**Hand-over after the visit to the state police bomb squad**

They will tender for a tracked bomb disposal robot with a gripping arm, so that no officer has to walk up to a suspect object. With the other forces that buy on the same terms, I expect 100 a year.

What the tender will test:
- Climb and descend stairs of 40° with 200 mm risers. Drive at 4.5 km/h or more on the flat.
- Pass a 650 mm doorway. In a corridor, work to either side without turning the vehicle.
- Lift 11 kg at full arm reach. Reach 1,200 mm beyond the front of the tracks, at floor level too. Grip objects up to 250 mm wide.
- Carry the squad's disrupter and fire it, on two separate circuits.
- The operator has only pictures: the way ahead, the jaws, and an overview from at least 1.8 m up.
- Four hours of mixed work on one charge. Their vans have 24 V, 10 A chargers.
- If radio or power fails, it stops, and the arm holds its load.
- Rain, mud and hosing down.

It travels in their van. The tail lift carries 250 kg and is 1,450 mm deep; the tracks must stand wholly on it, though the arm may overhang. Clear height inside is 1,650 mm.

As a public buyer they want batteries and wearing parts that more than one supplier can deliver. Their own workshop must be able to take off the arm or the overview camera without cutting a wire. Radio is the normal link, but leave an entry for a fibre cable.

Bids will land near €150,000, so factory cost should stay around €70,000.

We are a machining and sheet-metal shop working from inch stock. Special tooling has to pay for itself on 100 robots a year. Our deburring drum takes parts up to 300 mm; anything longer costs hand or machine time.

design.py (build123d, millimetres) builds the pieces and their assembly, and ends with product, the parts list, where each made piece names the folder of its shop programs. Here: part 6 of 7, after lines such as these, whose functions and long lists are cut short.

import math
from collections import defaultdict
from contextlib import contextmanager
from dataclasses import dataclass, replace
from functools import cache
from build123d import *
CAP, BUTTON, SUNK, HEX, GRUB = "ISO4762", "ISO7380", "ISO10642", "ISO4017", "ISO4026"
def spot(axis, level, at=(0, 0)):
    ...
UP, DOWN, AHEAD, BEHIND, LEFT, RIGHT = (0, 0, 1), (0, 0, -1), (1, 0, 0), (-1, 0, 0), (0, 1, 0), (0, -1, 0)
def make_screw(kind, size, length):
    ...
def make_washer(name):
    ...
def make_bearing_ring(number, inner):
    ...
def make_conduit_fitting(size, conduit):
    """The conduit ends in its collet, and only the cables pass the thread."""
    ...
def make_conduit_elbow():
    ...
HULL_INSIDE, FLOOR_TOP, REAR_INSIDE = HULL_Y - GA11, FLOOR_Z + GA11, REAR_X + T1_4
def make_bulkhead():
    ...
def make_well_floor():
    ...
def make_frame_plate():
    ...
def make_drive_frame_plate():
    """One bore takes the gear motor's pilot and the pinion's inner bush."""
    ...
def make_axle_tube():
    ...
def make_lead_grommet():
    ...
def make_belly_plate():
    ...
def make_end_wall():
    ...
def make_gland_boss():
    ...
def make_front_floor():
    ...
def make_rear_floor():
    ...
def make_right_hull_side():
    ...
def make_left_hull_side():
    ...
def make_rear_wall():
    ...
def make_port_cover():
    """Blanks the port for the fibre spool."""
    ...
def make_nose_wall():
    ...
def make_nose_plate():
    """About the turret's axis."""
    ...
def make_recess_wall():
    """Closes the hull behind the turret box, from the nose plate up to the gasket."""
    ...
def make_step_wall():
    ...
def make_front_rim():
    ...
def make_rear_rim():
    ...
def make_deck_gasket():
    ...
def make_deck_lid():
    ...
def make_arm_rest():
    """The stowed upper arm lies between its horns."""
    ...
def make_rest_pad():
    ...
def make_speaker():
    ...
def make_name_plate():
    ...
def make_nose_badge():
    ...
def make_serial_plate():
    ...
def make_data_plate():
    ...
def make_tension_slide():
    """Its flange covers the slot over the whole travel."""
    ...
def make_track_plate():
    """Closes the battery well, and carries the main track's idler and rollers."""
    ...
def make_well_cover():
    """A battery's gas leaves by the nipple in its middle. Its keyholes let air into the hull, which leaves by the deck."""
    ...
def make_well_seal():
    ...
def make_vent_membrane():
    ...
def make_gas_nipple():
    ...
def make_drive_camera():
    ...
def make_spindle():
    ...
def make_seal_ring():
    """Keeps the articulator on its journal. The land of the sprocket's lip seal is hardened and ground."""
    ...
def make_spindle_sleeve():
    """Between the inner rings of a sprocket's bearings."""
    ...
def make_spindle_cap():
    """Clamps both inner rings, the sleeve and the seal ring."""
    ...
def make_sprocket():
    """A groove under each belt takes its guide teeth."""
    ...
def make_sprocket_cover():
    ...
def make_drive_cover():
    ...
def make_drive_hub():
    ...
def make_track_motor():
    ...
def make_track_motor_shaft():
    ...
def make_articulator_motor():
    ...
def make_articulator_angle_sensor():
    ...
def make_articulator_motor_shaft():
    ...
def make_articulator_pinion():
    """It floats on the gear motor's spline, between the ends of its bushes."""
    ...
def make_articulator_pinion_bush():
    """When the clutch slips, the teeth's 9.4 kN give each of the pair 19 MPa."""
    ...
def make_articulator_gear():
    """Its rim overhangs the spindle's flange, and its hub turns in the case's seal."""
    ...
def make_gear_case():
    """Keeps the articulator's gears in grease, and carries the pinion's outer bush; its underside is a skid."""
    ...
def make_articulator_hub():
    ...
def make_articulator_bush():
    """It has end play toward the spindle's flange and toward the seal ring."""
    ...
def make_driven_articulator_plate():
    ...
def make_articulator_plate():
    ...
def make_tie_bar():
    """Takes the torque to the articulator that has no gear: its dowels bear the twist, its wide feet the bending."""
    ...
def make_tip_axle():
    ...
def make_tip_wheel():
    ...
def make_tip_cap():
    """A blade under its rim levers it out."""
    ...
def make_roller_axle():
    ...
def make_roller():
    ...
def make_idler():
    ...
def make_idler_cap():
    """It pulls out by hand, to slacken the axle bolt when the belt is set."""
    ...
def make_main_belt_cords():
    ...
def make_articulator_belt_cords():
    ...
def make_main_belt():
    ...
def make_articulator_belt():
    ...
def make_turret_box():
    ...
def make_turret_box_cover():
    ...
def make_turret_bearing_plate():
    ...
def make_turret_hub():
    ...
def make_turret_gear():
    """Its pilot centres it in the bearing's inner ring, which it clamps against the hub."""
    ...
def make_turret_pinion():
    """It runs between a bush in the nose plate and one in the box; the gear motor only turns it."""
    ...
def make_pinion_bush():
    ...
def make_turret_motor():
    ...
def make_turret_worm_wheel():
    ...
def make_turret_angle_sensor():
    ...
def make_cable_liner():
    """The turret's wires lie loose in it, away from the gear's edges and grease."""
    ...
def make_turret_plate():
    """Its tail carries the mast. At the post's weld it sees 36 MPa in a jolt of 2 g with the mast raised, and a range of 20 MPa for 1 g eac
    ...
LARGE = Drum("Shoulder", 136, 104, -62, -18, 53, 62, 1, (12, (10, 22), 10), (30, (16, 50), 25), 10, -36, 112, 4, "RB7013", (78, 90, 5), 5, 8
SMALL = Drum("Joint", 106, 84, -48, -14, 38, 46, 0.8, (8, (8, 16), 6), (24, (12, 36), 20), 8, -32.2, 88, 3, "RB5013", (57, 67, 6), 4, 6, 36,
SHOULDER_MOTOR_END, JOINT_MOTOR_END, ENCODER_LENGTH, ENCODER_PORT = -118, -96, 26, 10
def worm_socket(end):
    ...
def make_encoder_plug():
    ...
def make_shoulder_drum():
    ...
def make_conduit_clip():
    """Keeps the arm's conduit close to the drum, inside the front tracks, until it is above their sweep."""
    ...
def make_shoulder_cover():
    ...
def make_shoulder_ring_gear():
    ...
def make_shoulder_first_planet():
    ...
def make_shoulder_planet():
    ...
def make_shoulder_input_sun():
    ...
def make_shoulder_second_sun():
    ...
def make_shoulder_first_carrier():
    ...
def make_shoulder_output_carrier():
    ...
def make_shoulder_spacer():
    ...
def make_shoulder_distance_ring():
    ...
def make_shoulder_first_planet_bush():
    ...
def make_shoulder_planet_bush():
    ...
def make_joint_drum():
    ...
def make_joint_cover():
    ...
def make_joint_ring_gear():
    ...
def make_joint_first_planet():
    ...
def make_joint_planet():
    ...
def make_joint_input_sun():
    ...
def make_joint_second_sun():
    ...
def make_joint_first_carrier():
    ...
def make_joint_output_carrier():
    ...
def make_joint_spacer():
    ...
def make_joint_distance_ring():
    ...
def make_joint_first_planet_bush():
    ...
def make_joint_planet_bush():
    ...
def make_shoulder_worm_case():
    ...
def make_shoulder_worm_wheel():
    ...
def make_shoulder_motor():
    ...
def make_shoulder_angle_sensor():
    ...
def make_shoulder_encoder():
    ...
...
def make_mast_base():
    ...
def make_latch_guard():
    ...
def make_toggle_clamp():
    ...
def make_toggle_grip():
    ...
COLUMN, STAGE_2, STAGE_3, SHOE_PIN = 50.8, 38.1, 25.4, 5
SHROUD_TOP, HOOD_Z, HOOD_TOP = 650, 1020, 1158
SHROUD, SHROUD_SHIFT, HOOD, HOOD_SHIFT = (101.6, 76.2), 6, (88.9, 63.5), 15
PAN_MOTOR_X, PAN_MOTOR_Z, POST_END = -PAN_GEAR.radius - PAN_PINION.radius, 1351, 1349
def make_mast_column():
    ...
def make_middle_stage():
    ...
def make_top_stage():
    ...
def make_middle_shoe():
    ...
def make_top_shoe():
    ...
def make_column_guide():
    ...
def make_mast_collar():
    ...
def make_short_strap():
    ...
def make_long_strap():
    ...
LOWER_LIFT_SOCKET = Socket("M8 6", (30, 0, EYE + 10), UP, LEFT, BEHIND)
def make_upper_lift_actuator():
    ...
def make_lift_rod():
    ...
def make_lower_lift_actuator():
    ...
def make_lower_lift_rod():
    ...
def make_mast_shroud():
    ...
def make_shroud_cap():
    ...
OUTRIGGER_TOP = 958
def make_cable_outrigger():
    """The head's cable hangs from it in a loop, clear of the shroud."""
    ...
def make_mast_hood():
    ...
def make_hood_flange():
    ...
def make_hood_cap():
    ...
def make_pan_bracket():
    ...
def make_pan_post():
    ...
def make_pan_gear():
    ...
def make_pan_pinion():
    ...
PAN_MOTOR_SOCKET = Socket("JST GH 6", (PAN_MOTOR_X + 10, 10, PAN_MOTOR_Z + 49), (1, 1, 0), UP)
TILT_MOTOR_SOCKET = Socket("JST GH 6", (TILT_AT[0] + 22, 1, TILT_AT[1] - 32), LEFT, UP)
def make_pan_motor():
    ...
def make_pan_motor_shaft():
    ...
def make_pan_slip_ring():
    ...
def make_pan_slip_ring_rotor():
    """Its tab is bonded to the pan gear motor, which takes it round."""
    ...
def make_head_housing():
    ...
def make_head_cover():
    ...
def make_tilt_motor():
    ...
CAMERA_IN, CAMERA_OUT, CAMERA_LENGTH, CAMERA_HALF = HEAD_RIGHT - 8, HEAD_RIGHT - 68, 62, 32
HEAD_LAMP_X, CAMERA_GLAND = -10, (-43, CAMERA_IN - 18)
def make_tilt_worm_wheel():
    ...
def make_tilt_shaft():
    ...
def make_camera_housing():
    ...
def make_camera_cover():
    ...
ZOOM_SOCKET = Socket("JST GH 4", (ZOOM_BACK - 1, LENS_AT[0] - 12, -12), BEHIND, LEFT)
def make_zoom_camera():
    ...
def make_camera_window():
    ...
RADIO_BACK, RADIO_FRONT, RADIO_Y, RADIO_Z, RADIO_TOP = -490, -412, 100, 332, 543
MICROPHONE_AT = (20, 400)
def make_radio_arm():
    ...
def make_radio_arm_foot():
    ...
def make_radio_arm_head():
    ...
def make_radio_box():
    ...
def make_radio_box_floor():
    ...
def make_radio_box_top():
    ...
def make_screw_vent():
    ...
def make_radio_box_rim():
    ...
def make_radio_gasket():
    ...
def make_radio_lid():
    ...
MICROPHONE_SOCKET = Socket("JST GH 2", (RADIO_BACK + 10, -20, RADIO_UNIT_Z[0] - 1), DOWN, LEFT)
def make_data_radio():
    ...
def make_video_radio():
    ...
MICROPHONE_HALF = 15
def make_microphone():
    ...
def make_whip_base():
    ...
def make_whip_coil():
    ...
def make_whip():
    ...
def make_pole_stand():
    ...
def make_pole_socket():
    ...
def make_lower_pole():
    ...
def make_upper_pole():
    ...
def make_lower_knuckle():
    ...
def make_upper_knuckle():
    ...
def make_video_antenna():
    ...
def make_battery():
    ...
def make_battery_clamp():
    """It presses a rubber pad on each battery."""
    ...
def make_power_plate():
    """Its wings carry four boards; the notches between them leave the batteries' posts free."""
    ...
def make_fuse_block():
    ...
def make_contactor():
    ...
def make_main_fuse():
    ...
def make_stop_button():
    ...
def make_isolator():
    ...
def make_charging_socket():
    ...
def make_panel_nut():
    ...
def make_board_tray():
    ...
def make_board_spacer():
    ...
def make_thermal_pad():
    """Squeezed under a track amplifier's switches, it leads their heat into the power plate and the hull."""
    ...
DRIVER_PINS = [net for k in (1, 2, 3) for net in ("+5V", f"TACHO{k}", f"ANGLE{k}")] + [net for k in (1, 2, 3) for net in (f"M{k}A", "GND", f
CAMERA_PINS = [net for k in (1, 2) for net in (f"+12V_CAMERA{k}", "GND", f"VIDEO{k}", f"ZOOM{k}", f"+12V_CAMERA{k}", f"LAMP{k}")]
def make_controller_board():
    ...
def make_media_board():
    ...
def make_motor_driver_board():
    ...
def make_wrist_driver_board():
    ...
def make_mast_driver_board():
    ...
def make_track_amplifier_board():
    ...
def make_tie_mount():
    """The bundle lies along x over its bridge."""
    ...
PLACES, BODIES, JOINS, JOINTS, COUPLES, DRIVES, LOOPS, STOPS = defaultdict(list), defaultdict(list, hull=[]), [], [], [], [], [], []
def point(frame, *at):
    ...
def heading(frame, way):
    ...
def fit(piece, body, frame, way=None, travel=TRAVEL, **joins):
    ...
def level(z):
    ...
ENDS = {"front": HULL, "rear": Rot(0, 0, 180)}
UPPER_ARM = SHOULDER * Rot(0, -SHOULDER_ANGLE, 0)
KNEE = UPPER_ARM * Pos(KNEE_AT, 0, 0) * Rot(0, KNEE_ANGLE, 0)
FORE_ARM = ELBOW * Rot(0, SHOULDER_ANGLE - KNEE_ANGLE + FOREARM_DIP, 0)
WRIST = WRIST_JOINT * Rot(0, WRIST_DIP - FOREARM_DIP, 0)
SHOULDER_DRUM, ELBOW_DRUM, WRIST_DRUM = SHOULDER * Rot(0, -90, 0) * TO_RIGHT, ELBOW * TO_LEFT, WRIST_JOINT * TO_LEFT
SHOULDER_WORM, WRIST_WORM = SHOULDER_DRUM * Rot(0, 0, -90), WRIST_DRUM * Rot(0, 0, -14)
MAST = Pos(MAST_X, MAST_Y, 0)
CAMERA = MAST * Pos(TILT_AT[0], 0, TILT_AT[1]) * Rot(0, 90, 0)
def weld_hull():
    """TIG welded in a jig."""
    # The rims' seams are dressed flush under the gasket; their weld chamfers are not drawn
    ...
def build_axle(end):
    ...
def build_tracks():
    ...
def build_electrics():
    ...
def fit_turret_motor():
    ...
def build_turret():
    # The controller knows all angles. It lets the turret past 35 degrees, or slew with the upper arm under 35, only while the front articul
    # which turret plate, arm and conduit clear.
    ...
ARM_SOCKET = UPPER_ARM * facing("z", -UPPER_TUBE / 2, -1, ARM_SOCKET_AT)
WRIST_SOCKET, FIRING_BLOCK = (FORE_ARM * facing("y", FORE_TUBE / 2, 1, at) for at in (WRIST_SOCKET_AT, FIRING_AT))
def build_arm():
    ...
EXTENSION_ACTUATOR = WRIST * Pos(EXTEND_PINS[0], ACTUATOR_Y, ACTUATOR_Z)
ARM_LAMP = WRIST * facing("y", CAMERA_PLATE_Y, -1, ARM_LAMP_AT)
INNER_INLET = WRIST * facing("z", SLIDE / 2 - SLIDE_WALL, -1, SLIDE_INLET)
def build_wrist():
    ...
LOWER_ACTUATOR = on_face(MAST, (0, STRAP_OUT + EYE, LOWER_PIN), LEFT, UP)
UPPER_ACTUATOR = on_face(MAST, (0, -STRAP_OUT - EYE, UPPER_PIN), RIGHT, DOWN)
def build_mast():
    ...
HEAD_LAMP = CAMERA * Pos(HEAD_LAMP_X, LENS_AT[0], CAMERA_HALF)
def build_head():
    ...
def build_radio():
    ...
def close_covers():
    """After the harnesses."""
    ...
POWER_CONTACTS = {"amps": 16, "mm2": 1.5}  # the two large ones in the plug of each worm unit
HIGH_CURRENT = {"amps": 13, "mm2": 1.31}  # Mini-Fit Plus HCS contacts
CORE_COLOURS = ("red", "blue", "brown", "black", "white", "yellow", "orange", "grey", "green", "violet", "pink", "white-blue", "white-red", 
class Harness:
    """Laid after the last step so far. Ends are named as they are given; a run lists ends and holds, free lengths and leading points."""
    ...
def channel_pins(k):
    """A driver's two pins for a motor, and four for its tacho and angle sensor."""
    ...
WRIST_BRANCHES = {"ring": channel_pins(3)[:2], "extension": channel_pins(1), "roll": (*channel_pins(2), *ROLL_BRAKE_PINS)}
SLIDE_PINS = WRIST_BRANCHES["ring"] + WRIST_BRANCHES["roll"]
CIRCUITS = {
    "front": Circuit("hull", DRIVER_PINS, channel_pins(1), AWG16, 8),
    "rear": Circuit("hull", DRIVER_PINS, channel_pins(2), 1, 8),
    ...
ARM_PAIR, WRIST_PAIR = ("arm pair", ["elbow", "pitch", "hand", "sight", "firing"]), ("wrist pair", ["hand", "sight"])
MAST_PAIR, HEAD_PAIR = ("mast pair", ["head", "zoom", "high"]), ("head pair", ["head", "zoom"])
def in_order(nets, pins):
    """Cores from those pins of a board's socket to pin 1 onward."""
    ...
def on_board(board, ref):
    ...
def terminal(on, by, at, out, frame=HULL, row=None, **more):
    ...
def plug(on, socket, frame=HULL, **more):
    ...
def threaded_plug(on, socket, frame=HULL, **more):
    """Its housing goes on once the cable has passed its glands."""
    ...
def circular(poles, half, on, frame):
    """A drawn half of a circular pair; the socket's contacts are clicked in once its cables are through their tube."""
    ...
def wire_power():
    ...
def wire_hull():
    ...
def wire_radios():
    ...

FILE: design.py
def wire_microphone():
    lead = Harness("Microphone", radio=plug("Data radio-1", MICROPHONE_SOCKET), microphone=terminal("Microphone-1", "lead", (RADIO_BACK + 8, MICROPHONE_AT[0] - MICROPHONE_HALF, MICROPHONE_AT[1] - 6), RIGHT))
    lead.run("microphone", 40, "radio")
    for pin, net, colour in ((1, "MICROPHONE", "white"), (2, "GND", "black")):
        lead.wire(net, f"microphone.{pin}", f"radio.{pin}", "AWG28 PTFE " + colour, 0.01)


MAST_PAIR_AT, HEAD_PAIR_AT = (COLUMN / 2 + 9, 14, 830), (HOOD_SHIFT + HOOD[0] / 2 + 9, 0, HOOD_Z + 80)


def wire_turret():
    """The arm's wires and the mast's rise through the turret unbound, and are gripped only at the hull's side and where they leave the shoulder's foot.
    None is over 3.2 mm thick, so each bears 560 degrees a metre: the 95 degrees of slewing give 240 over their free length, and 500 if only the 190 mm near the axis took them."""
    clocked, neck = ARM_SOCKET * Rot(0, 0, 20), 22
    arm_plug = fit("Arm plug", "shoulder", clocked, UP, 60)
    trunk = Harness("Turret", **{board: on_board(board, "J5" if board == "control" else "J2") | {"fitted_in_place": True} for board in ("arm", "wrist", "mast", "media", "control")})
    trunk.ends.update({
        "arm": trunk.ends["arm"] | HIGH_CURRENT,
        "arm power": on_board("arm", "J4") | {"fitted_in_place": True},
        "arm pair": circular(41, arm_plug, "Arm socket-1", clocked) | {"at": point(clocked, 0, 0, ANGLED_OUTLET[2]), "exit": heading(clocked, RIGHT)},
        "mast pair": terminal("Mast column-1", "push-pull 20", MAST_PAIR_AT, DOWN, MAST, mates="Mast.mast pair", fitted_in_place=True),
        "low": threaded_plug("Lower lift actuator-1", LOWER_LIFT_SOCKET, LOWER_ACTUATOR),
        "shoulder": threaded_plug("Shoulder encoder-1", worm_socket(SHOULDER_MOTOR_END), SHOULDER_WORM * level(LARGE.back), **POWER_CONTACTS)})
    trunk.fork("tray fork", (-232, -52, 342), (2, -1, 0))
    trunk.fork("rear fork", (-120, -72, 350), AHEAD)
    trunk.fork("bay fork", (56, -40, 360), (1, 2, 0))
    trunk.tie("side", "Left hull side-1", (200, HULL_INSIDE, 290), RIGHT, AHEAD, 13.5)
    trunk.run("wrist", 65, "tray fork", cover="braid")
    trunk.run("mast", 140, (-264, 20, 334), "tray fork", 120, "rear fork", 200, (10, -74, 360), "bay fork", 255, (95, 45, 362), (150, 100, 305), "side", cover="braid")
    trunk.run("arm", 75, "rear fork", cover="braid")
    trunk.run("arm power", 90, "rear fork", cover="twisted")
    trunk.run("media", 140, (50, -110, 340), "bay fork", cover="braid")
    trunk.run("control", 315, (-52, 142, 330), (30, 108, 320), (125, 92, 296), "side")
    trunk.run("side", 485, (290, 100, 272), (318, 45, 270), (303, 5, 295), (299, 0, 345), (299, 0, 410), (294, 8, 446), (293, 35, 457), (293, 64, 458), (298, 81.5, 461.5), "foot")
    trunk.fork("backshell", (0, -neck, ANGLED_OUTLET[2]), LEFT, clocked, by=arm_plug)
    trunk.run("foot", 73, "drum", 330, (340, 118, 640), (280, 135, 700), "backshell", cover="grey conduit 12")
    trunk.run("backshell", neck, "arm pair")
    trunk.run("side", 400, (275, 90, 274), (293, 45, 272), (287, 5, 295), (286, 0, 345), (286, 0, 410), (286, -5, 445), (270, -7, 463), "heel")
    trunk.fork("post fork", (150, 85, 470), (-1, 1, 0.3))
    trunk.tie("shroud", "Mast shroud-1", (SHROUD_SHIFT + SHROUD[0] / 2, -20, 600), AHEAD, UP, 7.7, MAST)
    trunk.tie("column foot", "Mast column-1", (COLUMN / 2, 14, 760), AHEAD, UP, 7.6, MAST)
    trunk.run("heel", 140, "post fork", 205, (85, 145, 520), "shroud", 180, (52, 160, 665), "column foot", 36, "mast pair", cover="sleeve")
    trunk.run("shroud", 250, (70, -12, 650), (72, 25, 668), (50, 72, 648), (14, 96, 648), "low", frame=MAST)
    trunk.run("post fork", 175, (95, 112, 505), (78, 100, 548), "shoulder", cover="sleeve")
    trunk.carry("shoulder", "arm", "shoulder", loose=True)
    trunk.carry("low", "mast", "low")
    for pair in (ARM_PAIR, MAST_PAIR):
        for circuit in pair[1]:
            trunk.carry(circuit, CIRCUITS[circuit].board, pair, loose=True)


def wire_arm():
    """It is drawn through the links before their sockets are screwed down."""
    arm = Harness("Arm", **{
        "arm pair": circular(41, "Arm socket-1", "Upper arm tube-1", ARM_SOCKET),
        "wrist pair": circular(26, "Wrist socket-1", "Forearm tube-1", WRIST_SOCKET),
        "elbow": threaded_plug("Elbow encoder-1", worm_socket(JOINT_MOTOR_END), ELBOW_DRUM * level(SMALL.back), **POWER_CONTACTS),
        "pitch": threaded_plug("Wrist encoder-1", worm_socket(JOINT_MOTOR_END), WRIST_WORM * level(SMALL.back), **POWER_CONTACTS),
        "firing": terminal("Firing terminals-1", "solder", (0, 0, SOCKET_BACK), DOWN, FIRING_BLOCK, AHEAD, pitch=3)})
    arm.fork("upper fork", (475, 4, 4), AHEAD, UPPER_ARM)
    arm.fork("fore fork", (125, -8, 2), AHEAD, FORE_ARM)
    arm.run("arm pair", 366, (165, 8, 12), (300, 6, 12), "upper fork", 160, (515, 8, 0), (555, 10, -36), "knee", cover="braid", frame=UPPER_ARM)
    arm.run("upper fork", 98, "elbow motor", 145, (-12, -76, 14), (-64, -77, 0), "elbow", frame=KNEE)
    arm.run("knee", 310, (-52, -105, 993), (-2, -150, 1012), (47, -105, 1028), "fore in", cover="grey conduit 10")
    arm.run("fore in", 90, (92, -2, 6), "fore fork", 130, (195, -12, -4), "wrist pair", cover="braid", frame=FORE_ARM)
    arm.run("fore fork", 60, "firing")
    arm.run("fore fork", 195, (200, -4, 12), (255, 0, 10), "wrist motor", frame=FORE_ARM)
    arm.run("wrist motor", 215, (240, -85, 12), (165, -80, -30), "pitch", cover="shrink", frame=FORE_ARM)
    for circuit in ARM_PAIR[1]:
        arm.carry(circuit, ARM_PAIR, WRIST_PAIR if circuit in WRIST_PAIR[1] else circuit, loose=circuit != "elbow")


def wire_wrist():
    """The cable of roll motor and slip ring is led out through both inlets as the slide is built. It is of chain grade, made to roll on five diameters."""
    wrist_plug = fit("Wrist plug", "elbow", WRIST_SOCKET, UP)
    wrist = Harness("Wrist", **{
        "wrist pair": circular(26, wrist_plug, "Wrist socket-1", WRIST_SOCKET),
        "extension": threaded_plug("Extension actuator-1", ACTUATOR_SOCKET, EXTENSION_ACTUATOR),
        "sight": threaded_plug("Arm camera-1", ARM_CAMERA_SOCKET, WRIST),
        "lamp": terminal("Lamp-1", "lead", (LAMP_BACK, 0, LAMP_AXIS), BEHIND, ARM_LAMP),
        "roll": terminal("Roll brake-1", "lead", spot("y", ROLL_LEAD_Y, ROLL_LEAD_AT), LEFT, WRIST, after="Roll brake-1"),
        "ring": terminal("Roll slip ring-1", "lead", (SLIP_RING[0], 19.3, 0), BEHIND, WRIST, UP, after="Roll slip ring-1")})
    gap, loop, tail = (SLIDE + WRIST_BORE) / 4, HOUSING_INLET[0] + INLET_SLOT[0], 15
    wrist.tie("ear", "Wrist yoke-1", (45, SMALL.ear[1], 0), LEFT, AHEAD, 9.5, WRIST)
    wrist.tie("back", "Wrist housing-1", (140, 0, WRIST_HALF), UP, (2, -1, 0), 9.5, WRIST)
    wrist.breakout("motor fork", "wrist", (96, 42, 49), (2, -3, 1), WRIST)
    wrist.breakout("lamp fork", "wrist", (280, -72, 80), (2, 0, -1), WRIST)
    wrist.breakout("slide fork", "extension", (-tail, 0, 0), BEHIND, INNER_INLET * INLET_BORE)
    wrist.run("wrist pair", 205, (-95, 105, 10), (-25, 88, 0), "ear", 85, (80, 64, 24), "motor fork", 64, "back", cover="spiral", frame=WRIST)
    wrist.run("back", 160, (165, 0, 80), (160, 50, 85), "extension", frame=WRIST)
    wrist.run("back", 195, (185, -30, 85), (230, -55, 112), "lamp fork", cover="spiral", frame=WRIST)
    wrist.run("lamp fork", 70, "sight", cover="sleeve")
    wrist.run("lamp fork", 110, "lamp")
    wrist.run("back", 115, (200, -21, 46), "outer inlet", 265, (loop, -24, gap), (loop + 26, 0, gap), (loop, 24, gap), "inner inlet", tail, "slide fork", frame=WRIST)
    wrist.run("slide fork", 215, (146, 23, 0), (168, 22, -21), (262, 22, -19), "ring", frame=WRIST)
    wrist.run("slide fork", 35, "roll")
    wrist.carry("hand", WRIST_PAIR, "motor fork")
    wrist.branch("hand", "motor fork", **{"extension": WRIST_BRANCHES["extension"], "slide fork": SLIDE_PINS})
    wrist.branch("hand", "slide fork", SLIDE_PINS, ring=WRIST_BRANCHES["ring"], roll=WRIST_BRANCHES["roll"])
    wrist.carry("sight", WRIST_PAIR, "lamp fork")
    wrist.branch("sight", "lamp fork", sight=(1, 2, 3, 4), lamp=(5, 6))

    grip = Harness("Grip", ring=terminal("Roll slip ring rotor-1", "lead", (SLIP_RING[1], 14, 0), AHEAD, WRIST, UP), motor=terminal("Grip motor-1", "solder", (GRIP_MOTOR_END, 6, 0), BEHIND, WRIST, UP, after="Grip motor-1"))
    grip.run("ring", 30, "motor")
    for net, _, pin in in_order(DRIVER_PINS, channel_pins(3)[:2]):
        grip.wire(net, f"ring.{pin}", f"motor.{pin}", "AWG22 PTFE " + CORE_COLOURS[pin - 1], 3.4)


def wire_mast():
    mast = Harness("Mast", **{
        "mast pair": terminal("Mast column-1", "push-pull 20", MAST_PAIR_AT, UP, MAST, mates="Turret.mast pair"),
        "head pair": terminal("Mast hood-1", "push-pull 18", HEAD_PAIR_AT, DOWN, MAST, mates="Pan lead.head pair"),
        "high": threaded_plug("Upper lift actuator-1", ACTUATOR_SOCKET, UPPER_ACTUATOR)})
    mast.tie("column head", "Mast column-1", (COLUMN / 2, 14, 900), AHEAD, UP, 7.6, MAST)
    mast.tie("outrigger", "Cable outrigger-1", (58, 41, OUTRIGGER_TOP), UP, (1, 1, 0), 8, MAST)
    mast.tie("hood", "Mast hood-1", (HOOD_SHIFT + HOOD[0] / 2, 0, HOOD_Z + 15), AHEAD, UP, 8, MAST)
    mast.run("mast pair", 36, "column head", 97, "outrigger", cover="sleeve")
    mast.run("outrigger", 820, (88, 70, 920), (88, 68, 700), (84, 36, 630), (76, 4, 700), "hood", cover="spiral", frame=MAST)
    mast.run("hood", 31, "head pair", cover="sleeve")
    mast.run("hood", 170, (66, -35, 1090), "high", frame=MAST)
    for circuit in MAST_PAIR[1]:
        mast.carry(circuit, MAST_PAIR, HEAD_PAIR if circuit in HEAD_PAIR[1] else circuit)

    # The slip ring's own leads are fed down the pan post as it goes in, and get their plug below the bracket.
    lead = Harness("Pan lead", **{
        "head pair": terminal("Mast hood-1", "push-pull 18", HEAD_PAIR_AT, UP, MAST, mates="Mast.head pair", fitted_in_place=True),
        "ring": terminal("Pan slip ring-1", "lead", (0, 0, POST_END - 24), DOWN, MAST, after="Pan slip ring-1")})
    lead.run("head pair", 245, (78, 0, 1170), (45, -4, 1222), (5, -2, 1250), "ring", cover="sleeve", frame=MAST)
    nets = [CIRCUITS[circuit].nets[pin - 1] for circuit in HEAD_PAIR[1] for pin in CIRCUITS[circuit].pins]
    for pin, (net, colour) in enumerate(zip(nets, CORE_COLOURS), 1):
        lead.wire(net, f"head pair.{pin}", f"ring.{pin}", "AWG28 PTFE " + colour, 0.3)

def wire_head():
    """The pan slip ring's upper leads go to both motors, and through the hollow tilt shaft to the camera and its lamp."""
    lamp_pair = lambda out, mate: terminal("Camera housing-1", "PicoBlade 2", (*CAMERA_GLAND, 22), out, CAMERA, AHEAD, mates=mate, fitted_in_place=True)
    head = Harness("Head", ring=terminal("Pan slip ring rotor-1", "lead", (0, 0, POST_END + 6), UP, MAST), pan=threaded_plug("Pan motor-1", PAN_MOTOR_SOCKET, MAST),
                   tilt=threaded_plug("Tilt motor-1", TILT_MOTOR_SOCKET, MAST, keyed="by the length of its branch"), zoom=threaded_plug("Zoom camera-1", ZOOM_SOCKET, CAMERA),
                   lamp=lamp_pair(DOWN, "Head lamp.pair"))
    head.fork("head fork", (0, 12, 1371), (0, 1, 1), MAST)
    head.fork("camera fork", (-38, CAMERA_IN - 14, 0), (-1, -1, 0), CAMERA)
    head.run("ring", 22, "head fork", 45, (-4, 20, 1394), "pan", frame=MAST)
    head.run("head fork", 55, (20, 21, 1368), "tilt", frame=MAST)
    head.run("head fork", 135, (2, 17, 0), (0, 0, 0), (0, CAMERA_IN, 0), (-15, CAMERA_IN - 7.5, 0), "camera fork", 50, (-46, -80, -8), "zoom", frame=CAMERA)
    head.run("camera fork", 26, "lamp")
    cores = [(net, f"{end}.{n}", CORE_COLOURS[n - 1]) for end, channel in (("pan", 2), ("tilt", 3)) for net, _, n in in_order(DRIVER_PINS, channel_pins(channel))]
    cores += zip(CAMERA_PINS[6:], ("zoom.1", "zoom.2", "zoom.3", "zoom.4", "lamp.1", "lamp.2"), CORE_COLOURS)
    for pin, (net, end, colour) in enumerate(cores, 1):
        head.wire(net, f"ring.{pin}", end, "AWG28 PTFE " + colour, 0.3)

    lamp = Harness("Head lamp", pair=lamp_pair(UP, "Head.lamp"), lamp=terminal("Lamp-2", "lead", (LAMP_BACK, 0, LAMP_AXIS), BEHIND, HEAD_LAMP))
    lamp.run("pair", 22, "camera", 70, (-28, -72, 70), "lamp", cover="sleeve", frame=CAMERA)
    for pin, (net, _, colour) in enumerate(cores[-2:], 1):
        lamp.wire(net, f"pair.{pin}", f"lamp.{pin}", "AWG28 PTFE " + colour, 0.3)


def build():
    weld_hull()
    fit_turret_motor()
    for end in ENDS:
        build_axle(end)
    for stage in (build_electrics, build_tracks, build_turret, build_arm, build_wrist, build_mast, build_head, build_radio, wire_power, wire_hull, wire_radios, wire_wrist, wire_mast, wire_turret, wire_head, close_covers):
        stage()


SHOW = [
    {"move": {"lower lift": 200, "upper lift": 200, "tilt": 70, "pan": -40, "front articulators": -32, "rear articulators": -29, "left track": 180, "right track": 180}, "seconds": 1.25},
    {"move": {"shoulder": 85, "elbow": -75, "wrist": 15, "extension": 150, "grip": 60, "pan": 0, "tilt": 45}, "seconds": 1.75},
    {"move": {"grip": 8}, "seconds": 0.5},
    {"move": {"shoulder": 40, "elbow": -60, "wrist": -10, "extension": 0, "turret": -45, "roll": 90, "tilt": 75}, "seconds": 1.5},
]

if __name__ == "__main__":
    build()
    assembly = Compound(children=[
        *[place * make_well_floor() for place in PLACES["Well floor"]],  # Well floor
        *[place * make_bulkhead() for place in PLACES["Bulkhead"]],  # Bulkhead
        *[place * make_drive_frame_plate() for place in PLACES["Drive frame plate"]],  # Drive frame plate
        *[place * make_frame_plate() for place in PLACES["Frame plate"]],  # Frame plate
        *[place * make_axle_tube() for place in PLACES["Axle tube"]],  # Axle tube
        *[place * make_belly_plate() for place in PLACES["Belly plate"]],  # Belly plate
        *[place * make_end_wall() for place in PLACES["End wall"]],  # End wall
        *[place * make_front_floor() for place in PLACES["Front floor"]],  # Front floor
        *[place * make_rear_floor() for place in PLACES["Rear floor"]],  # Rear floor
        *[place * make_right_hull_side() for place in PLACES["Right hull side"]],  # Right hull side
        *[place * make_left_hull_side() for place in PLACES["Left hull side"]],  # Left hull side
        *[place * make_rear_wall() for place in PLACES["Rear wall"]],  # Rear wall
        *[place * make_nose_wall() for place in PLACES["Nose wall"]],  # Nose wall
        *[place * make_nose_plate() for place in PLACES["Nose plate"]],  # Nose plate
        *[place * make_recess_wall() for place in PLACES["Recess wall"]],  # Recess wall
        *[place * make_step_wall() for place in PLACES["Step wall"]],  # Step wall
        *[place * make_front_rim() for place in PLACES["Front rim"]],  # Front rim
        *[place * make_rear_rim() for place in PLACES["Rear rim"]],  # Rear rim
        *[place * make_gland_boss() for place in PLACES["Gland boss"]],  # Gland boss
        *[place * make_turret_motor() for place in PLACES["Turret motor"]],  # Turret motor
        *[place * make_turret_worm_wheel() for place in PLACES["Turret worm wheel"]],  # Turret worm wheel
        *[place * make_turret_angle_sensor() for place in PLACES["Turret angle sensor"]],  # Turret angle sensor
        *[place * make_lead_grommet() for place in PLACES["Lead grommet"]],  # Lead grommet
        *[place * make_articulator_motor() for place in PLACES["Articulator motor"]],  # Articulator motor
        *[place * make_articulator_pinion_bush() for place in PLACES["Articulator pinion bush"]],  # Articulator pinion bush
        *[place * make_articulator_motor_shaft() for place in PLACES["Articulator motor shaft"]],  # Articulator motor shaft
        *[place * make_articulator_angle_sensor() for place in PLACES["Articulator angle sensor"]],  # Articulator angle sensor
        *[place * make_spindle() for place in PLACES["Spindle"]],  # Spindle
        *[place * make_track_motor() for place in PLACES["Track motor"]],  # Track motor
        *[place * make_track_motor_shaft() for place in PLACES["Track motor shaft"]],  # Track motor shaft
        *[place * make_articulator_pinion() for place in PLACES["Articulator pinion"]],  # Articulator pinion
        *[place * make_articulator_hub() for place in PLACES["Articulator hub"]],  # Articulator hub
        *[place * make_articulator_bush() for place in PLACES["Articulator bush"]],  # Articulator bush
        *[place * make_articulator_plate() for place in PLACES["Articulator plate"]],  # Articulator plate
        *[place * make_tension_slide() for place in PLACES["Tension slide"]],  # Tension slide
        *[place * make_tip_axle() for place in PLACES["Tip axle"]],  # Tip axle
        *[place * make_articulator_gear() for place in PLACES["Articulator gear"]],  # Articulator gear
        *[place * make_gear_case() for place in PLACES["Gear case"]],  # Gear case
        *[place * make_driven_articulator_plate() for place in PLACES["Driven articulator plate"]],  # Driven articulator plate
        *[place * make_tie_bar() for place in PLACES["Tie bar"]],  # Tie bar
        *[place * make_board_tray() for place in PLACES["Board tray"]],  # Board tray
        *[place * make_board_spacer() for place in PLACES["Board spacer"]],  # Board spacer
        *[place * make_wrist_driver_board() for place in PLACES["Wrist driver board"]],  # Wrist driver board
        *[place * make_mast_driver_board() for place in PLACES["Mast driver board"]],  # Mast driver board
        *[place * make_motor_driver_board() for place in PLACES["Motor driver board"]],  # Motor driver board
        *[place * make_battery() for place in PLACES["Battery"]],  # Battery
        *[place * make_power_plate() for place in PLACES["Power plate"]],  # Power plate
        *[place * make_battery_clamp() for place in PLACES["Battery clamp"]],  # Battery clamp
        *[place * make_fuse_block() for place in PLACES["Fuse block"]],  # Fuse block
        *[place * make_contactor() for place in PLACES["Contactor"]],  # Contactor
        *[place * make_main_fuse() for place in PLACES["Main fuse"]],  # Main fuse
        *[place * make_rest_pad() for place in PLACES["Rest pad"]],  # Rest pad
        *[place * make_thermal_pad() for place in PLACES["Thermal pad"]],  # Thermal pad
        *[place * make_track_amplifier_board() for place in PLACES["Track amplifier board"]],  # Track amplifier board
        *[place * make_controller_board() for place in PLACES["Controller board"]],  # Controller board
        *[place * make_media_board() for place in PLACES["Media board"]],  # Media board
        *[place * make_isolator() for place in PLACES["Isolator"]],  # Isolator
        *[place * make_panel_nut() for place in PLACES["Panel nut"]],  # Panel nut
        *[place * make_charging_socket() for place in PLACES["Charging socket"]],  # Charging socket
        *[place * make_port_cover() for place in PLACES["Port cover"]],  # Port cover
        *[place * make_drive_camera() for place in PLACES["Drive camera"]],  # Drive camera
        *[place * make_name_plate() for place in PLACES["Name plate"]],  # Name plate
        *[place * make_nose_badge() for place in PLACES["Nose badge"]],  # Nose badge
        *[place * make_serial_plate() for place in PLACES["Serial plate"]],  # Serial plate
        *[place * make_sprocket() for place in PLACES["Sprocket"]],  # Sprocket
        *[place * make_seal_ring() for place in PLACES["Seal ring"]],  # Seal ring
        *[place * make_spindle_sleeve() for place in PLACES["Spindle sleeve"]],  # Spindle sleeve
        *[place * make_spindle_cap() for place in PLACES["Spindle cap"]],  # Spindle cap
        *[place * make_drive_hub() for place in PLACES["Drive hub"]],  # Drive hub
        *[place * make_drive_cover() for place in PLACES["Drive cover"]],  # Drive cover
        *[place * make_sprocket_cover() for place in PLACES["Sprocket cover"]],  # Sprocket cover
        *[place * make_tip_wheel() for place in PLACES["Tip wheel"]],  # Tip wheel
        *[place * make_tip_cap() for place in PLACES["Tip cap"]],  # Tip cap
        *[place * make_roller() for place in PLACES["Roller"]],  # Roller
        *[place * make_roller_axle() for place in PLACES["Roller axle"]],  # Roller axle
        *[place * make_articulator_belt() for place in PLACES["Articulator belt"]],  # Articulator belt
        *[place * make_articulator_belt_cords() for place in PLACES["Articulator belt cords"]],  # Articulator belt cords
        *[place * make_idler() for place in PLACES["Idler"]],  # Idler
        *[place * make_idler_cap() for place in PLACES["Idler cap"]],  # Idler cap
        *[place * make_track_plate() for place in PLACES["Track plate"]],  # Track plate
        *[place * make_well_cover() for place in PLACES["Well cover"]],  # Well cover
        *[place * make_vent_membrane() for place in PLACES["Vent membrane"]],  # Vent membrane
        *[place * make_gas_nipple() for place in PLACES["Gas nipple"]],  # Gas nipple
        *[place * make_well_seal() for place in PLACES["Well seal"]],  # Well seal
        *[place * make_main_belt() for place in PLACES["Main belt"]],  # Main belt
        *[place * make_main_belt_cords() for place in PLACES["Main belt cords"]],  # Main belt cords
        *[place * make_pinion_bush() for place in PLACES["Pinion bush"]],  # Pinion bush
        *[place * make_turret_pinion() for place in PLACES["Turret pinion"]],  # Turret pinion
        *[place * make_turret_box() for place in PLACES["Turret box"]],  # Turret box
        *[place * make_turret_bearing_plate() for place in PLACES["Turret bearing plate"]],  # Turret bearing plate
        *[place * make_turret_box_cover() for place in PLACES["Turret box cover"]],  # Turret box cover
        *[place * make_turret_hub() for place in PLACES["Turret hub"]],  # Turret hub
        *[place * make_turret_gear() for place in PLACES["Turret gear"]],  # Turret gear
        *[place * make_cable_liner() for place in PLACES["Cable liner"]],  # Cable liner
        *[place * make_turret_plate() for place in PLACES["Turret plate"]],  # Turret plate
        *[place * make_mast_post() for place in PLACES["Mast post"]],  # Mast post
        *[place * make_post_gusset() for place in PLACES["Post gusset"]],  # Post gusset
        *[place * make_shoulder_drum() for place in PLACES["Shoulder drum"]],  # Shoulder drum
        *[place * make_shoulder_foot() for place in PLACES["Shoulder foot"]],  # Shoulder foot
        *[place * make_shoulder_worm_case() for place in PLACES["Shoulder worm case"]],  # Shoulder worm case
        *[place * make_shoulder_motor() for place in PLACES["Shoulder motor"]],  # Shoulder motor
        *[place * make_shoulder_encoder() for place in PLACES["Shoulder encoder"]],  # Shoulder encoder
        *[place * make_shoulder_angle_sensor() for place in PLACES["Shoulder angle sensor"]],  # Shoulder angle sensor
        *[place * make_shoulder_worm_wheel() for place in PLACES["Shoulder worm wheel"]],  # Shoulder worm wheel
        *[place * make_encoder_plug() for place in PLACES["Encoder plug"]],  # Encoder plug
        *[place * make_shoulder_ring_gear() for place in PLACES["Shoulder ring gear"]],  # Shoulder ring gear
        *[place * make_shoulder_input_sun() for place in PLACES["Shoulder input sun"]],  # Shoulder input sun
        *[place * make_shoulder_first_planet() for place in PLACES["Shoulder first planet"]],  # Shoulder first planet
        *[place * make_shoulder_first_planet_bush() for place in PLACES["Shoulder first planet bush"]],  # Shoulder first planet bush
        *[place * make_shoulder_first_carrier() for place in PLACES["Shoulder first carrier"]],  # Shoulder first carrier
        *[place * make_shoulder_second_sun() for place in PLACES["Shoulder second sun"]],  # Shoulder second sun
        *[place * make_shoulder_planet() for place in PLACES["Shoulder planet"]],  # Shoulder planet
        *[place * make_shoulder_planet_bush() for place in PLACES["Shoulder planet bush"]],  # Shoulder planet bush
        *[place * make_shoulder_distance_ring() for place in PLACES["Shoulder distance ring"]],  # Shoulder distance ring
        *[place * make_shoulder_cover() for place in PLACES["Shoulder cover"]],  # Shoulder cover
        *[place * make_shoulder_output_carrier() for place in PLACES["Shoulder output carrier"]],  # Shoulder output carrier
        *[place * make_shoulder_spacer() for place in PLACES["Shoulder spacer"]],  # Shoulder spacer
        *[place * make_conduit_elbow() for place in PLACES["Conduit elbow"]],  # Conduit elbow
        *[place * make_conduit_clip() for place in PLACES["Conduit clip"]],  # Conduit clip
        *[place * make_shoulder_yoke() for place in PLACES["Shoulder yoke"]],  # Shoulder yoke
        *[place * make_upper_arm_tube() for place in PLACES["Upper arm tube"]],  # Upper arm tube
        *[place * make_upper_arm_flange() for place in PLACES["Upper arm flange"]],  # Upper arm flange
        *[place * make_knee_tube() for place in PLACES["Knee tube"]],  # Knee tube
        *[place * make_link_flange() for place in PLACES["Link flange"]],  # Link flange
        *[place * make_bumper_bracket() for place in PLACES["Bumper bracket"]],  # Bumper bracket
        *[place * make_data_plate() for place in PLACES["Data plate"]],  # Data plate
        *[place * make_joint_drum() for place in PLACES["Joint drum"]],  # Joint drum
        *[place * make_joint_foot() for place in PLACES["Joint foot"]],  # Joint foot
        *[place * make_elbow_worm_case() for place in PLACES["Elbow worm case"]],  # Elbow worm case
        *[place * make_elbow_motor() for place in PLACES["Elbow motor"]],  # Elbow motor
        *[place * make_elbow_encoder() for place in PLACES["Elbow encoder"]],  # Elbow encoder
        *[place * make_elbow_angle_sensor() for place in PLACES["Elbow angle sensor"]],  # Elbow angle sensor
        *[place * make_elbow_worm_wheel() for place in PLACES["Elbow worm wheel"]],  # Elbow worm wheel
        *[place * make_joint_ring_gear() for place in PLACES["Joint ring gear"]],  # Joint ring gear
        *[place * make_joint_input_sun() for place in PLACES["Joint input sun"]],  # Joint input sun
        *[place * make_joint_first_planet() for place in PLACES["Joint first planet"]],  # Joint first planet
        *[place * make_joint_first_planet_bush() for place in PLACES["Joint first planet bush"]],  # Joint first planet bush
        *[place * make_joint_first_carrier() for place in PLACES["Joint first carrier"]],  # Joint first carrier
        *[place * make_joint_second_sun() for place in PLACES["Joint second sun"]],  # Joint second sun
        *[place * make_joint_planet() for place in PLACES["Joint planet"]],  # Joint planet
        *[place * make_joint_planet_bush() for place in PLACES["Joint planet bush"]],  # Joint planet bush
        *[place * make_joint_distance_ring() for place in PLACES["Joint distance ring"]],  # Joint distance ring
        *[place * make_joint_cover() for place in PLACES["Joint cover"]],  # Joint cover
        *[place * make_joint_output_carrier() for place in PLACES["Joint output carrier"]],  # Joint output carrier
        *[place * make_joint_spacer() for place in PLACES["Joint spacer"]],  # Joint spacer
        *[place * make_forearm_tube() for place in PLACES["Forearm tube"]],  # Forearm tube
        *[place * make_elbow_yoke() for place in PLACES["Elbow yoke"]],  # Elbow yoke
        *[place * make_wrist_worm_case() for place in PLACES["Wrist worm case"]],  # Wrist worm case
        *[place * make_wrist_motor() for place in PLACES["Wrist motor"]],  # Wrist motor
        *[place * make_wrist_encoder() for place in PLACES["Wrist encoder"]],  # Wrist encoder
        *[place * make_wrist_angle_sensor() for place in PLACES["Wrist angle sensor"]],  # Wrist angle sensor
        *[place * make_wrist_worm_wheel() for place in PLACES["Wrist worm wheel"]],  # Wrist worm wheel
        *[place * make_arm_socket() for place in PLACES["Arm socket"]],  # Arm socket
        *[place * make_wrist_socket() for place in PLACES["Wrist socket"]],  # Wrist socket
        *[place * make_firing_terminals() for place in PLACES["Firing terminals"]],  # Firing terminals
        *[place * make_wrist_housing() for place in PLACES["Wrist housing"]],  # Wrist housing
        *[place * make_wrist_flange() for place in PLACES["Wrist flange"]],  # Wrist flange
        *[place * make_actuator_lug() for place in PLACES["Actuator lug"]],  # Actuator lug
        *[place * make_cable_inlet() for place in PLACES["Cable inlet"]],  # Cable inlet
        *[place * make_wrist_yoke() for place in PLACES["Wrist yoke"]],  # Wrist yoke
        *[place * make_roll_spindle() for place in PLACES["Roll spindle"]],  # Roll spindle
        *[place * make_grip_motor() for place in PLACES["Grip motor"]],  # Grip motor
        *[place * make_grip_screw() for place in PLACES["Grip screw"]],  # Grip screw
        *[place * make_palm() for place in PLACES["Palm"]],  # Palm
        *[place * make_rack_nut() for place in PLACES["Rack nut"]],  # Rack nut
        *[place * make_rack_bush() for place in PLACES["Rack bush"]],  # Rack bush
        *[place * make_grip_pinion() for place in PLACES["Grip pinion"]],  # Grip pinion
        *[place * make_palm_lid() for place in PLACES["Palm lid"]],  # Palm lid
        *[place * make_roll_housing() for place in PLACES["Roll housing"]],  # Roll housing
        *[place * make_roll_coupling() for place in PLACES["Roll coupling"]],  # Roll coupling
        *[place * make_roll_slip_ring() for place in PLACES["Roll slip ring"]],  # Roll slip ring
        *[place * make_roll_slip_ring_rotor() for place in PLACES["Roll slip ring rotor"]],  # Roll slip ring rotor
        *[place * make_roll_motor_mount() for place in PLACES["Roll motor mount"]],  # Roll motor mount
        *[place * make_roll_motor() for place in PLACES["Roll motor"]],  # Roll motor
        *[place * make_roll_motor_shaft() for place in PLACES["Roll motor shaft"]],  # Roll motor shaft
        *[place * make_roll_brake() for place in PLACES["Roll brake"]],  # Roll brake
        *[place * make_slide_tube() for place in PLACES["Slide tube"]],  # Slide tube
        *[place * make_front_guide() for place in PLACES["Front guide"]],  # Front guide
        *[place * make_slide_wiper() for place in PLACES["Slide wiper"]],  # Slide wiper
        *[place * make_wiper_retainer() for place in PLACES["Wiper retainer"]],  # Wiper retainer
        *[place * make_rear_guide() for place in PLACES["Rear guide"]],  # Rear guide
        *[place * make_extension_actuator() for place in PLACES["Extension actuator"]],  # Extension actuator
        *[place * make_extension_rod() for place in PLACES["Extension rod"]],  # Extension rod
        *[place * make_link_pin() for place in PLACES["Link pin"]],  # Link pin
        *[place * make_drive_link() for place in PLACES["Drive link"]],  # Drive link
        *[place * make_idle_link() for place in PLACES["Idle link"]],  # Idle link
        *[place * make_finger() for place in PLACES["Finger"]],  # Finger
        *[place * make_jaw_pad() for place in PLACES["Jaw pad"]],  # Jaw pad
        *[place * make_accessory_block() for place in PLACES["Accessory block"]],  # Accessory block
        *[place * make_accessory_face() for place in PLACES["Accessory face"]],  # Accessory face
        *[place * make_plain_accessory_face() for place in PLACES["Plain accessory face"]],  # Plain accessory face
        *[place * make_camera_plate() for place in PLACES["Camera plate"]],  # Camera plate
        *[place * make_arm_camera() for place in PLACES["Arm camera"]],  # Arm camera
        *[place * make_lamp() for place in PLACES["Lamp"]],  # Lamp
        *[place * make_mast_web() for place in PLACES["Mast web"]],  # Mast web
        *[place * make_mast_beam() for place in PLACES["Mast beam"]],  # Mast beam
        *[place * make_mast_platform() for place in PLACES["Mast platform"]],  # Mast platform
        *[place * make_ball_knob() for place in PLACES["Ball knob"]],  # Ball knob
        *[place * make_mast_base() for place in PLACES["Mast base"]],  # Mast base
        *[place * make_mast_column() for place in PLACES["Mast column"]],  # Mast column
        *[place * make_mast_shroud() for place in PLACES["Mast shroud"]],  # Mast shroud
        *[place * make_shroud_cap() for place in PLACES["Shroud cap"]],  # Shroud cap
        *[place * make_cable_outrigger() for place in PLACES["Cable outrigger"]],  # Cable outrigger
        *[place * make_latch_guard() for place in PLACES["Latch guard"]],  # Latch guard
        *[place * make_toggle_clamp() for place in PLACES["Toggle clamp"]],  # Toggle clamp
        *[place * make_toggle_grip() for place in PLACES["Toggle grip"]],  # Toggle grip
        *[place * make_middle_stage() for place in PLACES["Middle stage"]],  # Middle stage
        *[place * make_middle_shoe() for place in PLACES["Middle shoe"]],  # Middle shoe
        *[place * make_column_guide() for place in PLACES["Column guide"]],  # Column guide
        *[place * make_hood_flange() for place in PLACES["Hood flange"]],  # Hood flange
        *[place * make_top_stage() for place in PLACES["Top stage"]],  # Top stage
        *[place * make_mast_hood() for place in PLACES["Mast hood"]],  # Mast hood
        *[place * make_mast_collar() for place in PLACES["Mast collar"]],  # Mast collar
        *[place * make_top_shoe() for place in PLACES["Top shoe"]],  # Top shoe
        *[place * make_short_strap() for place in PLACES["Short strap"]],  # Short strap
        *[place * make_long_strap() for place in PLACES["Long strap"]],  # Long strap
        *[place * make_lower_lift_actuator() for place in PLACES["Lower lift actuator"]],  # Lower lift actuator
        *[place * make_lower_lift_rod() for place in PLACES["Lower lift rod"]],  # Lower lift rod
        *[place * make_lift_rod() for place in PLACES["Lift rod"]],  # Lift rod
        *[place * make_upper_lift_actuator() for place in PLACES["Upper lift actuator"]],  # Upper lift actuator
        *[place * make_hood_cap() for place in PLACES["Hood cap"]],  # Hood cap
        *[place * make_pan_bracket() for place in PLACES["Pan bracket"]],  # Pan bracket
        *[place * make_pan_post() for place in PLACES["Pan post"]],  # Pan post
        *[place * make_head_housing() for place in PLACES["Head housing"]],  # Head housing
        *[place * make_pan_gear() for place in PLACES["Pan gear"]],  # Pan gear
        *[place * make_pan_motor() for place in PLACES["Pan motor"]],  # Pan motor
        *[place * make_pan_motor_shaft() for place in PLACES["Pan motor shaft"]],  # Pan motor shaft
        *[place * make_pan_pinion() for place in PLACES["Pan pinion"]],  # Pan pinion
        *[place * make_pan_slip_ring() for place in PLACES["Pan slip ring"]],  # Pan slip ring
        *[place * make_pan_slip_ring_rotor() for place in PLACES["Pan slip ring rotor"]],  # Pan slip ring rotor
        *[place * make_camera_housing() for place in PLACES["Camera housing"]],  # Camera housing
        *[place * make_tilt_shaft() for place in PLACES["Tilt shaft"]],  # Tilt shaft
        *[place * make_zoom_camera() for place in PLACES["Zoom camera"]],  # Zoom camera
        *[place * make_camera_window() for place in PLACES["Camera window"]],  # Camera window
        *[place * make_tilt_motor() for place in PLACES["Tilt motor"]],  # Tilt motor
        *[place * make_tilt_worm_wheel() for place in PLACES["Tilt worm wheel"]],  # Tilt worm wheel
        *[place * make_radio_arm() for place in PLACES["Radio arm"]],  # Radio arm
        *[place * make_radio_arm_foot() for place in PLACES["Radio arm foot"]],  # Radio arm foot
        *[place * make_radio_arm_head() for place in PLACES["Radio arm head"]],  # Radio arm head
        *[place * make_radio_box() for place in PLACES["Radio box"]],  # Radio box
        *[place * make_radio_box_floor() for place in PLACES["Radio box floor"]],  # Radio box floor
        *[place * make_radio_box_top() for place in PLACES["Radio box top"]],  # Radio box top
        *[place * make_radio_box_rim() for place in PLACES["Radio box rim"]],  # Radio box rim
        *[place * make_pole_stand() for place in PLACES["Pole stand"]],  # Pole stand
        *[place * make_pole_socket() for place in PLACES["Pole socket"]],  # Pole socket
        *[place * make_stop_button() for place in PLACES["Stop button"]],  # Stop button
        *[place * make_screw_vent() for place in PLACES["Screw vent"]],  # Screw vent
        *[place * make_whip_base() for place in PLACES["Whip base"]],  # Whip base
        *[place * make_whip_coil() for place in PLACES["Whip coil"]],  # Whip coil
        *[place * make_whip() for place in PLACES["Whip"]],  # Whip
        *[place * make_lower_pole() for place in PLACES["Lower pole"]],  # Lower pole
        *[place * make_lower_knuckle() for place in PLACES["Lower knuckle"]],  # Lower knuckle
        *[place * make_upper_knuckle() for place in PLACES["Upper knuckle"]],  # Upper knuckle
        *[place * make_upper_pole() for place in PLACES["Upper pole"]],  # Upper pole
        *[place * make_video_antenna() for place in PLACES["Video antenna"]],  # Video antenna
        *[place * make_tie_mount() for place in PLACES["Tie mount"]],  # Tie mount
        *[place * make_wrist_plug() for place in PLACES["Wrist plug"]],  # Wrist plug
        *[place * make_arm_plug() for place in PLACES["Arm plug"]],  # Arm plug
        *[place * make_head_cover() for place in PLACES["Head cover"]],  # Head cover
        *[place * make_camera_cover() for place in PLACES["Camera cover"]],  # Camera cover
        *[place * make_radio_lid() for place in PLACES["Radio lid"]],  # Radio lid
        *[place * make_radio_gasket() for place in PLACES["Radio gasket"]],  # Radio gasket
        *[place * make_data_radio() for place in PLACES["Data radio"]],  # Data radio
        *[place * make_video_radio() for place in PLACES["Video radio"]],  # Video radio
        *[place * make_microphone() for place in PLACES["Microphone"]],  # Microphone
        *[place * make_deck_lid() for place in PLACES["Deck lid"]],  # Deck lid
        *[place * make_deck_gasket() for place in PLACES["Deck gasket"]],  # Deck gasket
        *[place * make_arm_rest() for place in PLACES["Arm rest"]],  # Arm rest
        *[place * make_speaker() for place in PLACES["Speaker"]],  # Speaker
        *[place * make_bearing_ring("6004", inner=True) for place in PLACES["Bearing 6004 inner"]],  # Bearing 6004 inner
        *[place * make_bearing_ring("6004", inner=False) for place in PLACES["Bearing 6004 outer"]],  # Bearing 6004 outer
        *[place * make_bearing_ring("61808", inner=True) for place in PLACES["Bearing 61808 inner"]],  # Bearing 61808 inner
        *[place * make_bearing_ring("61808", inner=False) for place in PLACES["Bearing 61808 outer"]],  # Bearing 61808 outer
        *[place * make_bearing_ring("61820", inner=True) for place in PLACES["Bearing 61820 inner"]],  # Bearing 61820 inner
        *[place * make_bearing_ring("61820", inner=False) for place in PLACES["Bearing 61820 outer"]],  # Bearing 61820 outer
        *[place * make_bearing_ring("6801", inner=True) for place in PLACES["Bearing 6801 inner"]],  # Bearing 6801 inner
        *[place * make_bearing_ring("6801", inner=False) for place in PLACES["Bearing 6801 outer"]],  # Bearing 6801 outer
        *[place * make_bearing_ring("6804", inner=True) for place in PLACES["Bearing 6804 inner"]],  # Bearing 6804 inner
        *[place * make_bearing_ring("6804", inner=False) for place in PLACES["Bearing 6804 outer"]],  # Bearing 6804 outer
        *[place * make_bearing_ring("6902", inner=True) for place in PLACES["Bearing 6902 inner"]],  # Bearing 6902 inner
        *[place * make_bearing_ring("6902", inner=False) for place in PLACES["Bearing 6902 outer"]],  # Bearing 6902 outer
        *[place * make_bearing_ring("RB5013", inner=True) for place in PLACES["Bearing RB5013 inner"]],  # Bearing RB5013 inner

        *[place * make_bearing_ring("RB5013", inner=False) for place in PLACES["Bearing RB5013 outer"]],  # Bearing RB5013 outer
        *[place * make_bearing_ring("RB7013", inner=True) for place in PLACES["Bearing RB7013 inner"]],  # Bearing RB7013 inner
        *[place * make_bearing_ring("RB7013", inner=False) for place in PLACES["Bearing RB7013 outer"]],  # Bearing RB7013 outer
        *[place * make_screw(BUTTON, 3, 12) for place in PLACES["Button screw M3x12"]],  # Button screw M3x12
        *[place * make_screw(BUTTON, 3, 6) for place in PLACES["Button screw M3x6"]],  # Button screw M3x6
        *[place * make_screw(BUTTON, 3, 8) for place in PLACES["Button screw M3x8"]],  # Button screw M3x8
        *[place * make_screw(BUTTON, 4, 10) for place in PLACES["Button screw M4x10"]],  # Button screw M4x10
        *[place * make_screw(BUTTON, 4, 12) for place in PLACES["Button screw M4x12"]],  # Button screw M4x12
        *[place * make_screw(BUTTON, 5, 16) for place in PLACES["Button screw M5x16"]],  # Button screw M5x16
        *[place * make_screw(BUTTON, 6, 12) for place in PLACES["Button screw M6x12"]],  # Button screw M6x12
        *[place * make_screw(BUTTON, 6, 20) for place in PLACES["Button screw M6x20"]],  # Button screw M6x20
        *[place * make_screw(BUTTON, 8, 16) for place in PLACES["Button screw M8x16"]],  # Button screw M8x16
        *[place * make_screw(CAP, 3, 10) for place in PLACES["Cap screw M3x10"]],  # Cap screw M3x10
        *[place * make_screw(CAP, 3, 30) for place in PLACES["Cap screw M3x30"]],  # Cap screw M3x30
        *[place * make_screw(CAP, 3, 8) for place in PLACES["Cap screw M3x8"]],  # Cap screw M3x8
        *[place * make_screw(CAP, 4, 10) for place in PLACES["Cap screw M4x10"]],  # Cap screw M4x10
        *[place * make_screw(CAP, 4, 16) for place in PLACES["Cap screw M4x16"]],  # Cap screw M4x16
        *[place * make_screw(CAP, 4, 35) for place in PLACES["Cap screw M4x35"]],  # Cap screw M4x35
        *[place * make_screw(CAP, 4, 8) for place in PLACES["Cap screw M4x8"]],  # Cap screw M4x8
        *[place * make_screw(CAP, 5, 10) for place in PLACES["Cap screw M5x10"]],  # Cap screw M5x10
        *[place * make_screw(CAP, 5, 12) for place in PLACES["Cap screw M5x12"]],  # Cap screw M5x12
        *[place * make_screw(CAP, 5, 16) for place in PLACES["Cap screw M5x16"]],  # Cap screw M5x16
        *[place * make_screw(CAP, 5, 20) for place in PLACES["Cap screw M5x20"]],  # Cap screw M5x20
        *[place * make_screw(CAP, 5, 25) for place in PLACES["Cap screw M5x25"]],  # Cap screw M5x25
        *[place * make_screw(CAP, 6, 12) for place in PLACES["Cap screw M6x12"]],  # Cap screw M6x12
        *[place * make_screw(CAP, 6, 16) for place in PLACES["Cap screw M6x16"]],  # Cap screw M6x16
        *[place * make_screw(CAP, 6, 20) for place in PLACES["Cap screw M6x20"]],  # Cap screw M6x20
        *[place * make_screw(CAP, 6, 25) for place in PLACES["Cap screw M6x25"]],  # Cap screw M6x25
        *[place * make_screw(CAP, 6, 30) for place in PLACES["Cap screw M6x30"]],  # Cap screw M6x30
        *[place * make_screw(CAP, 6, 50) for place in PLACES["Cap screw M6x50"]],  # Cap screw M6x50
        *[place * make_screw(CAP, 8, 16) for place in PLACES["Cap screw M8x16"]],  # Cap screw M8x16
        *[place * make_screw(CAP, 8, 20) for place in PLACES["Cap screw M8x20"]],  # Cap screw M8x20
        *[place * make_screw(CAP, 8, 25) for place in PLACES["Cap screw M8x25"]],  # Cap screw M8x25
        *[place * make_screw(CAP, 8, 30) for place in PLACES["Cap screw M8x30"]],  # Cap screw M8x30
        *[place * make_screw(CAP, 8, 45) for place in PLACES["Cap screw M8x45"]],  # Cap screw M8x45
        *[place * make_screw(CAP, 8, 65) for place in PLACES["Cap screw M8x65"]],  # Cap screw M8x65
        *[place * make_conduit_fitting(16, 14) for place in PLACES["Conduit fitting M16 for 14"]],  # Conduit fitting M16 for 14
        *[place * make_washer("conical spring washer DIN 6796 M6") for place in PLACES["Conical washer M6"]],  # Conical washer M6
        *[place * make_washer("conical spring washer DIN 6796 M8") for place in PLACES["Conical washer M8"]],  # Conical washer M8
        *[place * make_screw(SUNK, 3, 12) for place in PLACES["Countersunk screw M3x12"]],  # Countersunk screw M3x12
        *[place * make_screw(SUNK, 3, 16) for place in PLACES["Countersunk screw M3x16"]],  # Countersunk screw M3x16
        *[place * make_screw(SUNK, 3, 8) for place in PLACES["Countersunk screw M3x8"]],  # Countersunk screw M3x8
        *[place * make_screw(SUNK, 4, 10) for place in PLACES["Countersunk screw M4x10"]],  # Countersunk screw M4x10
        *[place * make_screw(SUNK, 4, 16) for place in PLACES["Countersunk screw M4x16"]],  # Countersunk screw M4x16
        *[place * make_screw(SUNK, 4, 20) for place in PLACES["Countersunk screw M4x20"]],  # Countersunk screw M4x20
        *[place * make_screw(SUNK, 4, 25) for place in PLACES["Countersunk screw M4x25"]],  # Countersunk screw M4x25
        *[place * make_screw(SUNK, 5, 16) for place in PLACES["Countersunk screw M5x16"]],  # Countersunk screw M5x16
        *[place * make_screw(SUNK, 5, 20) for place in PLACES["Countersunk screw M5x20"]],  # Countersunk screw M5x20
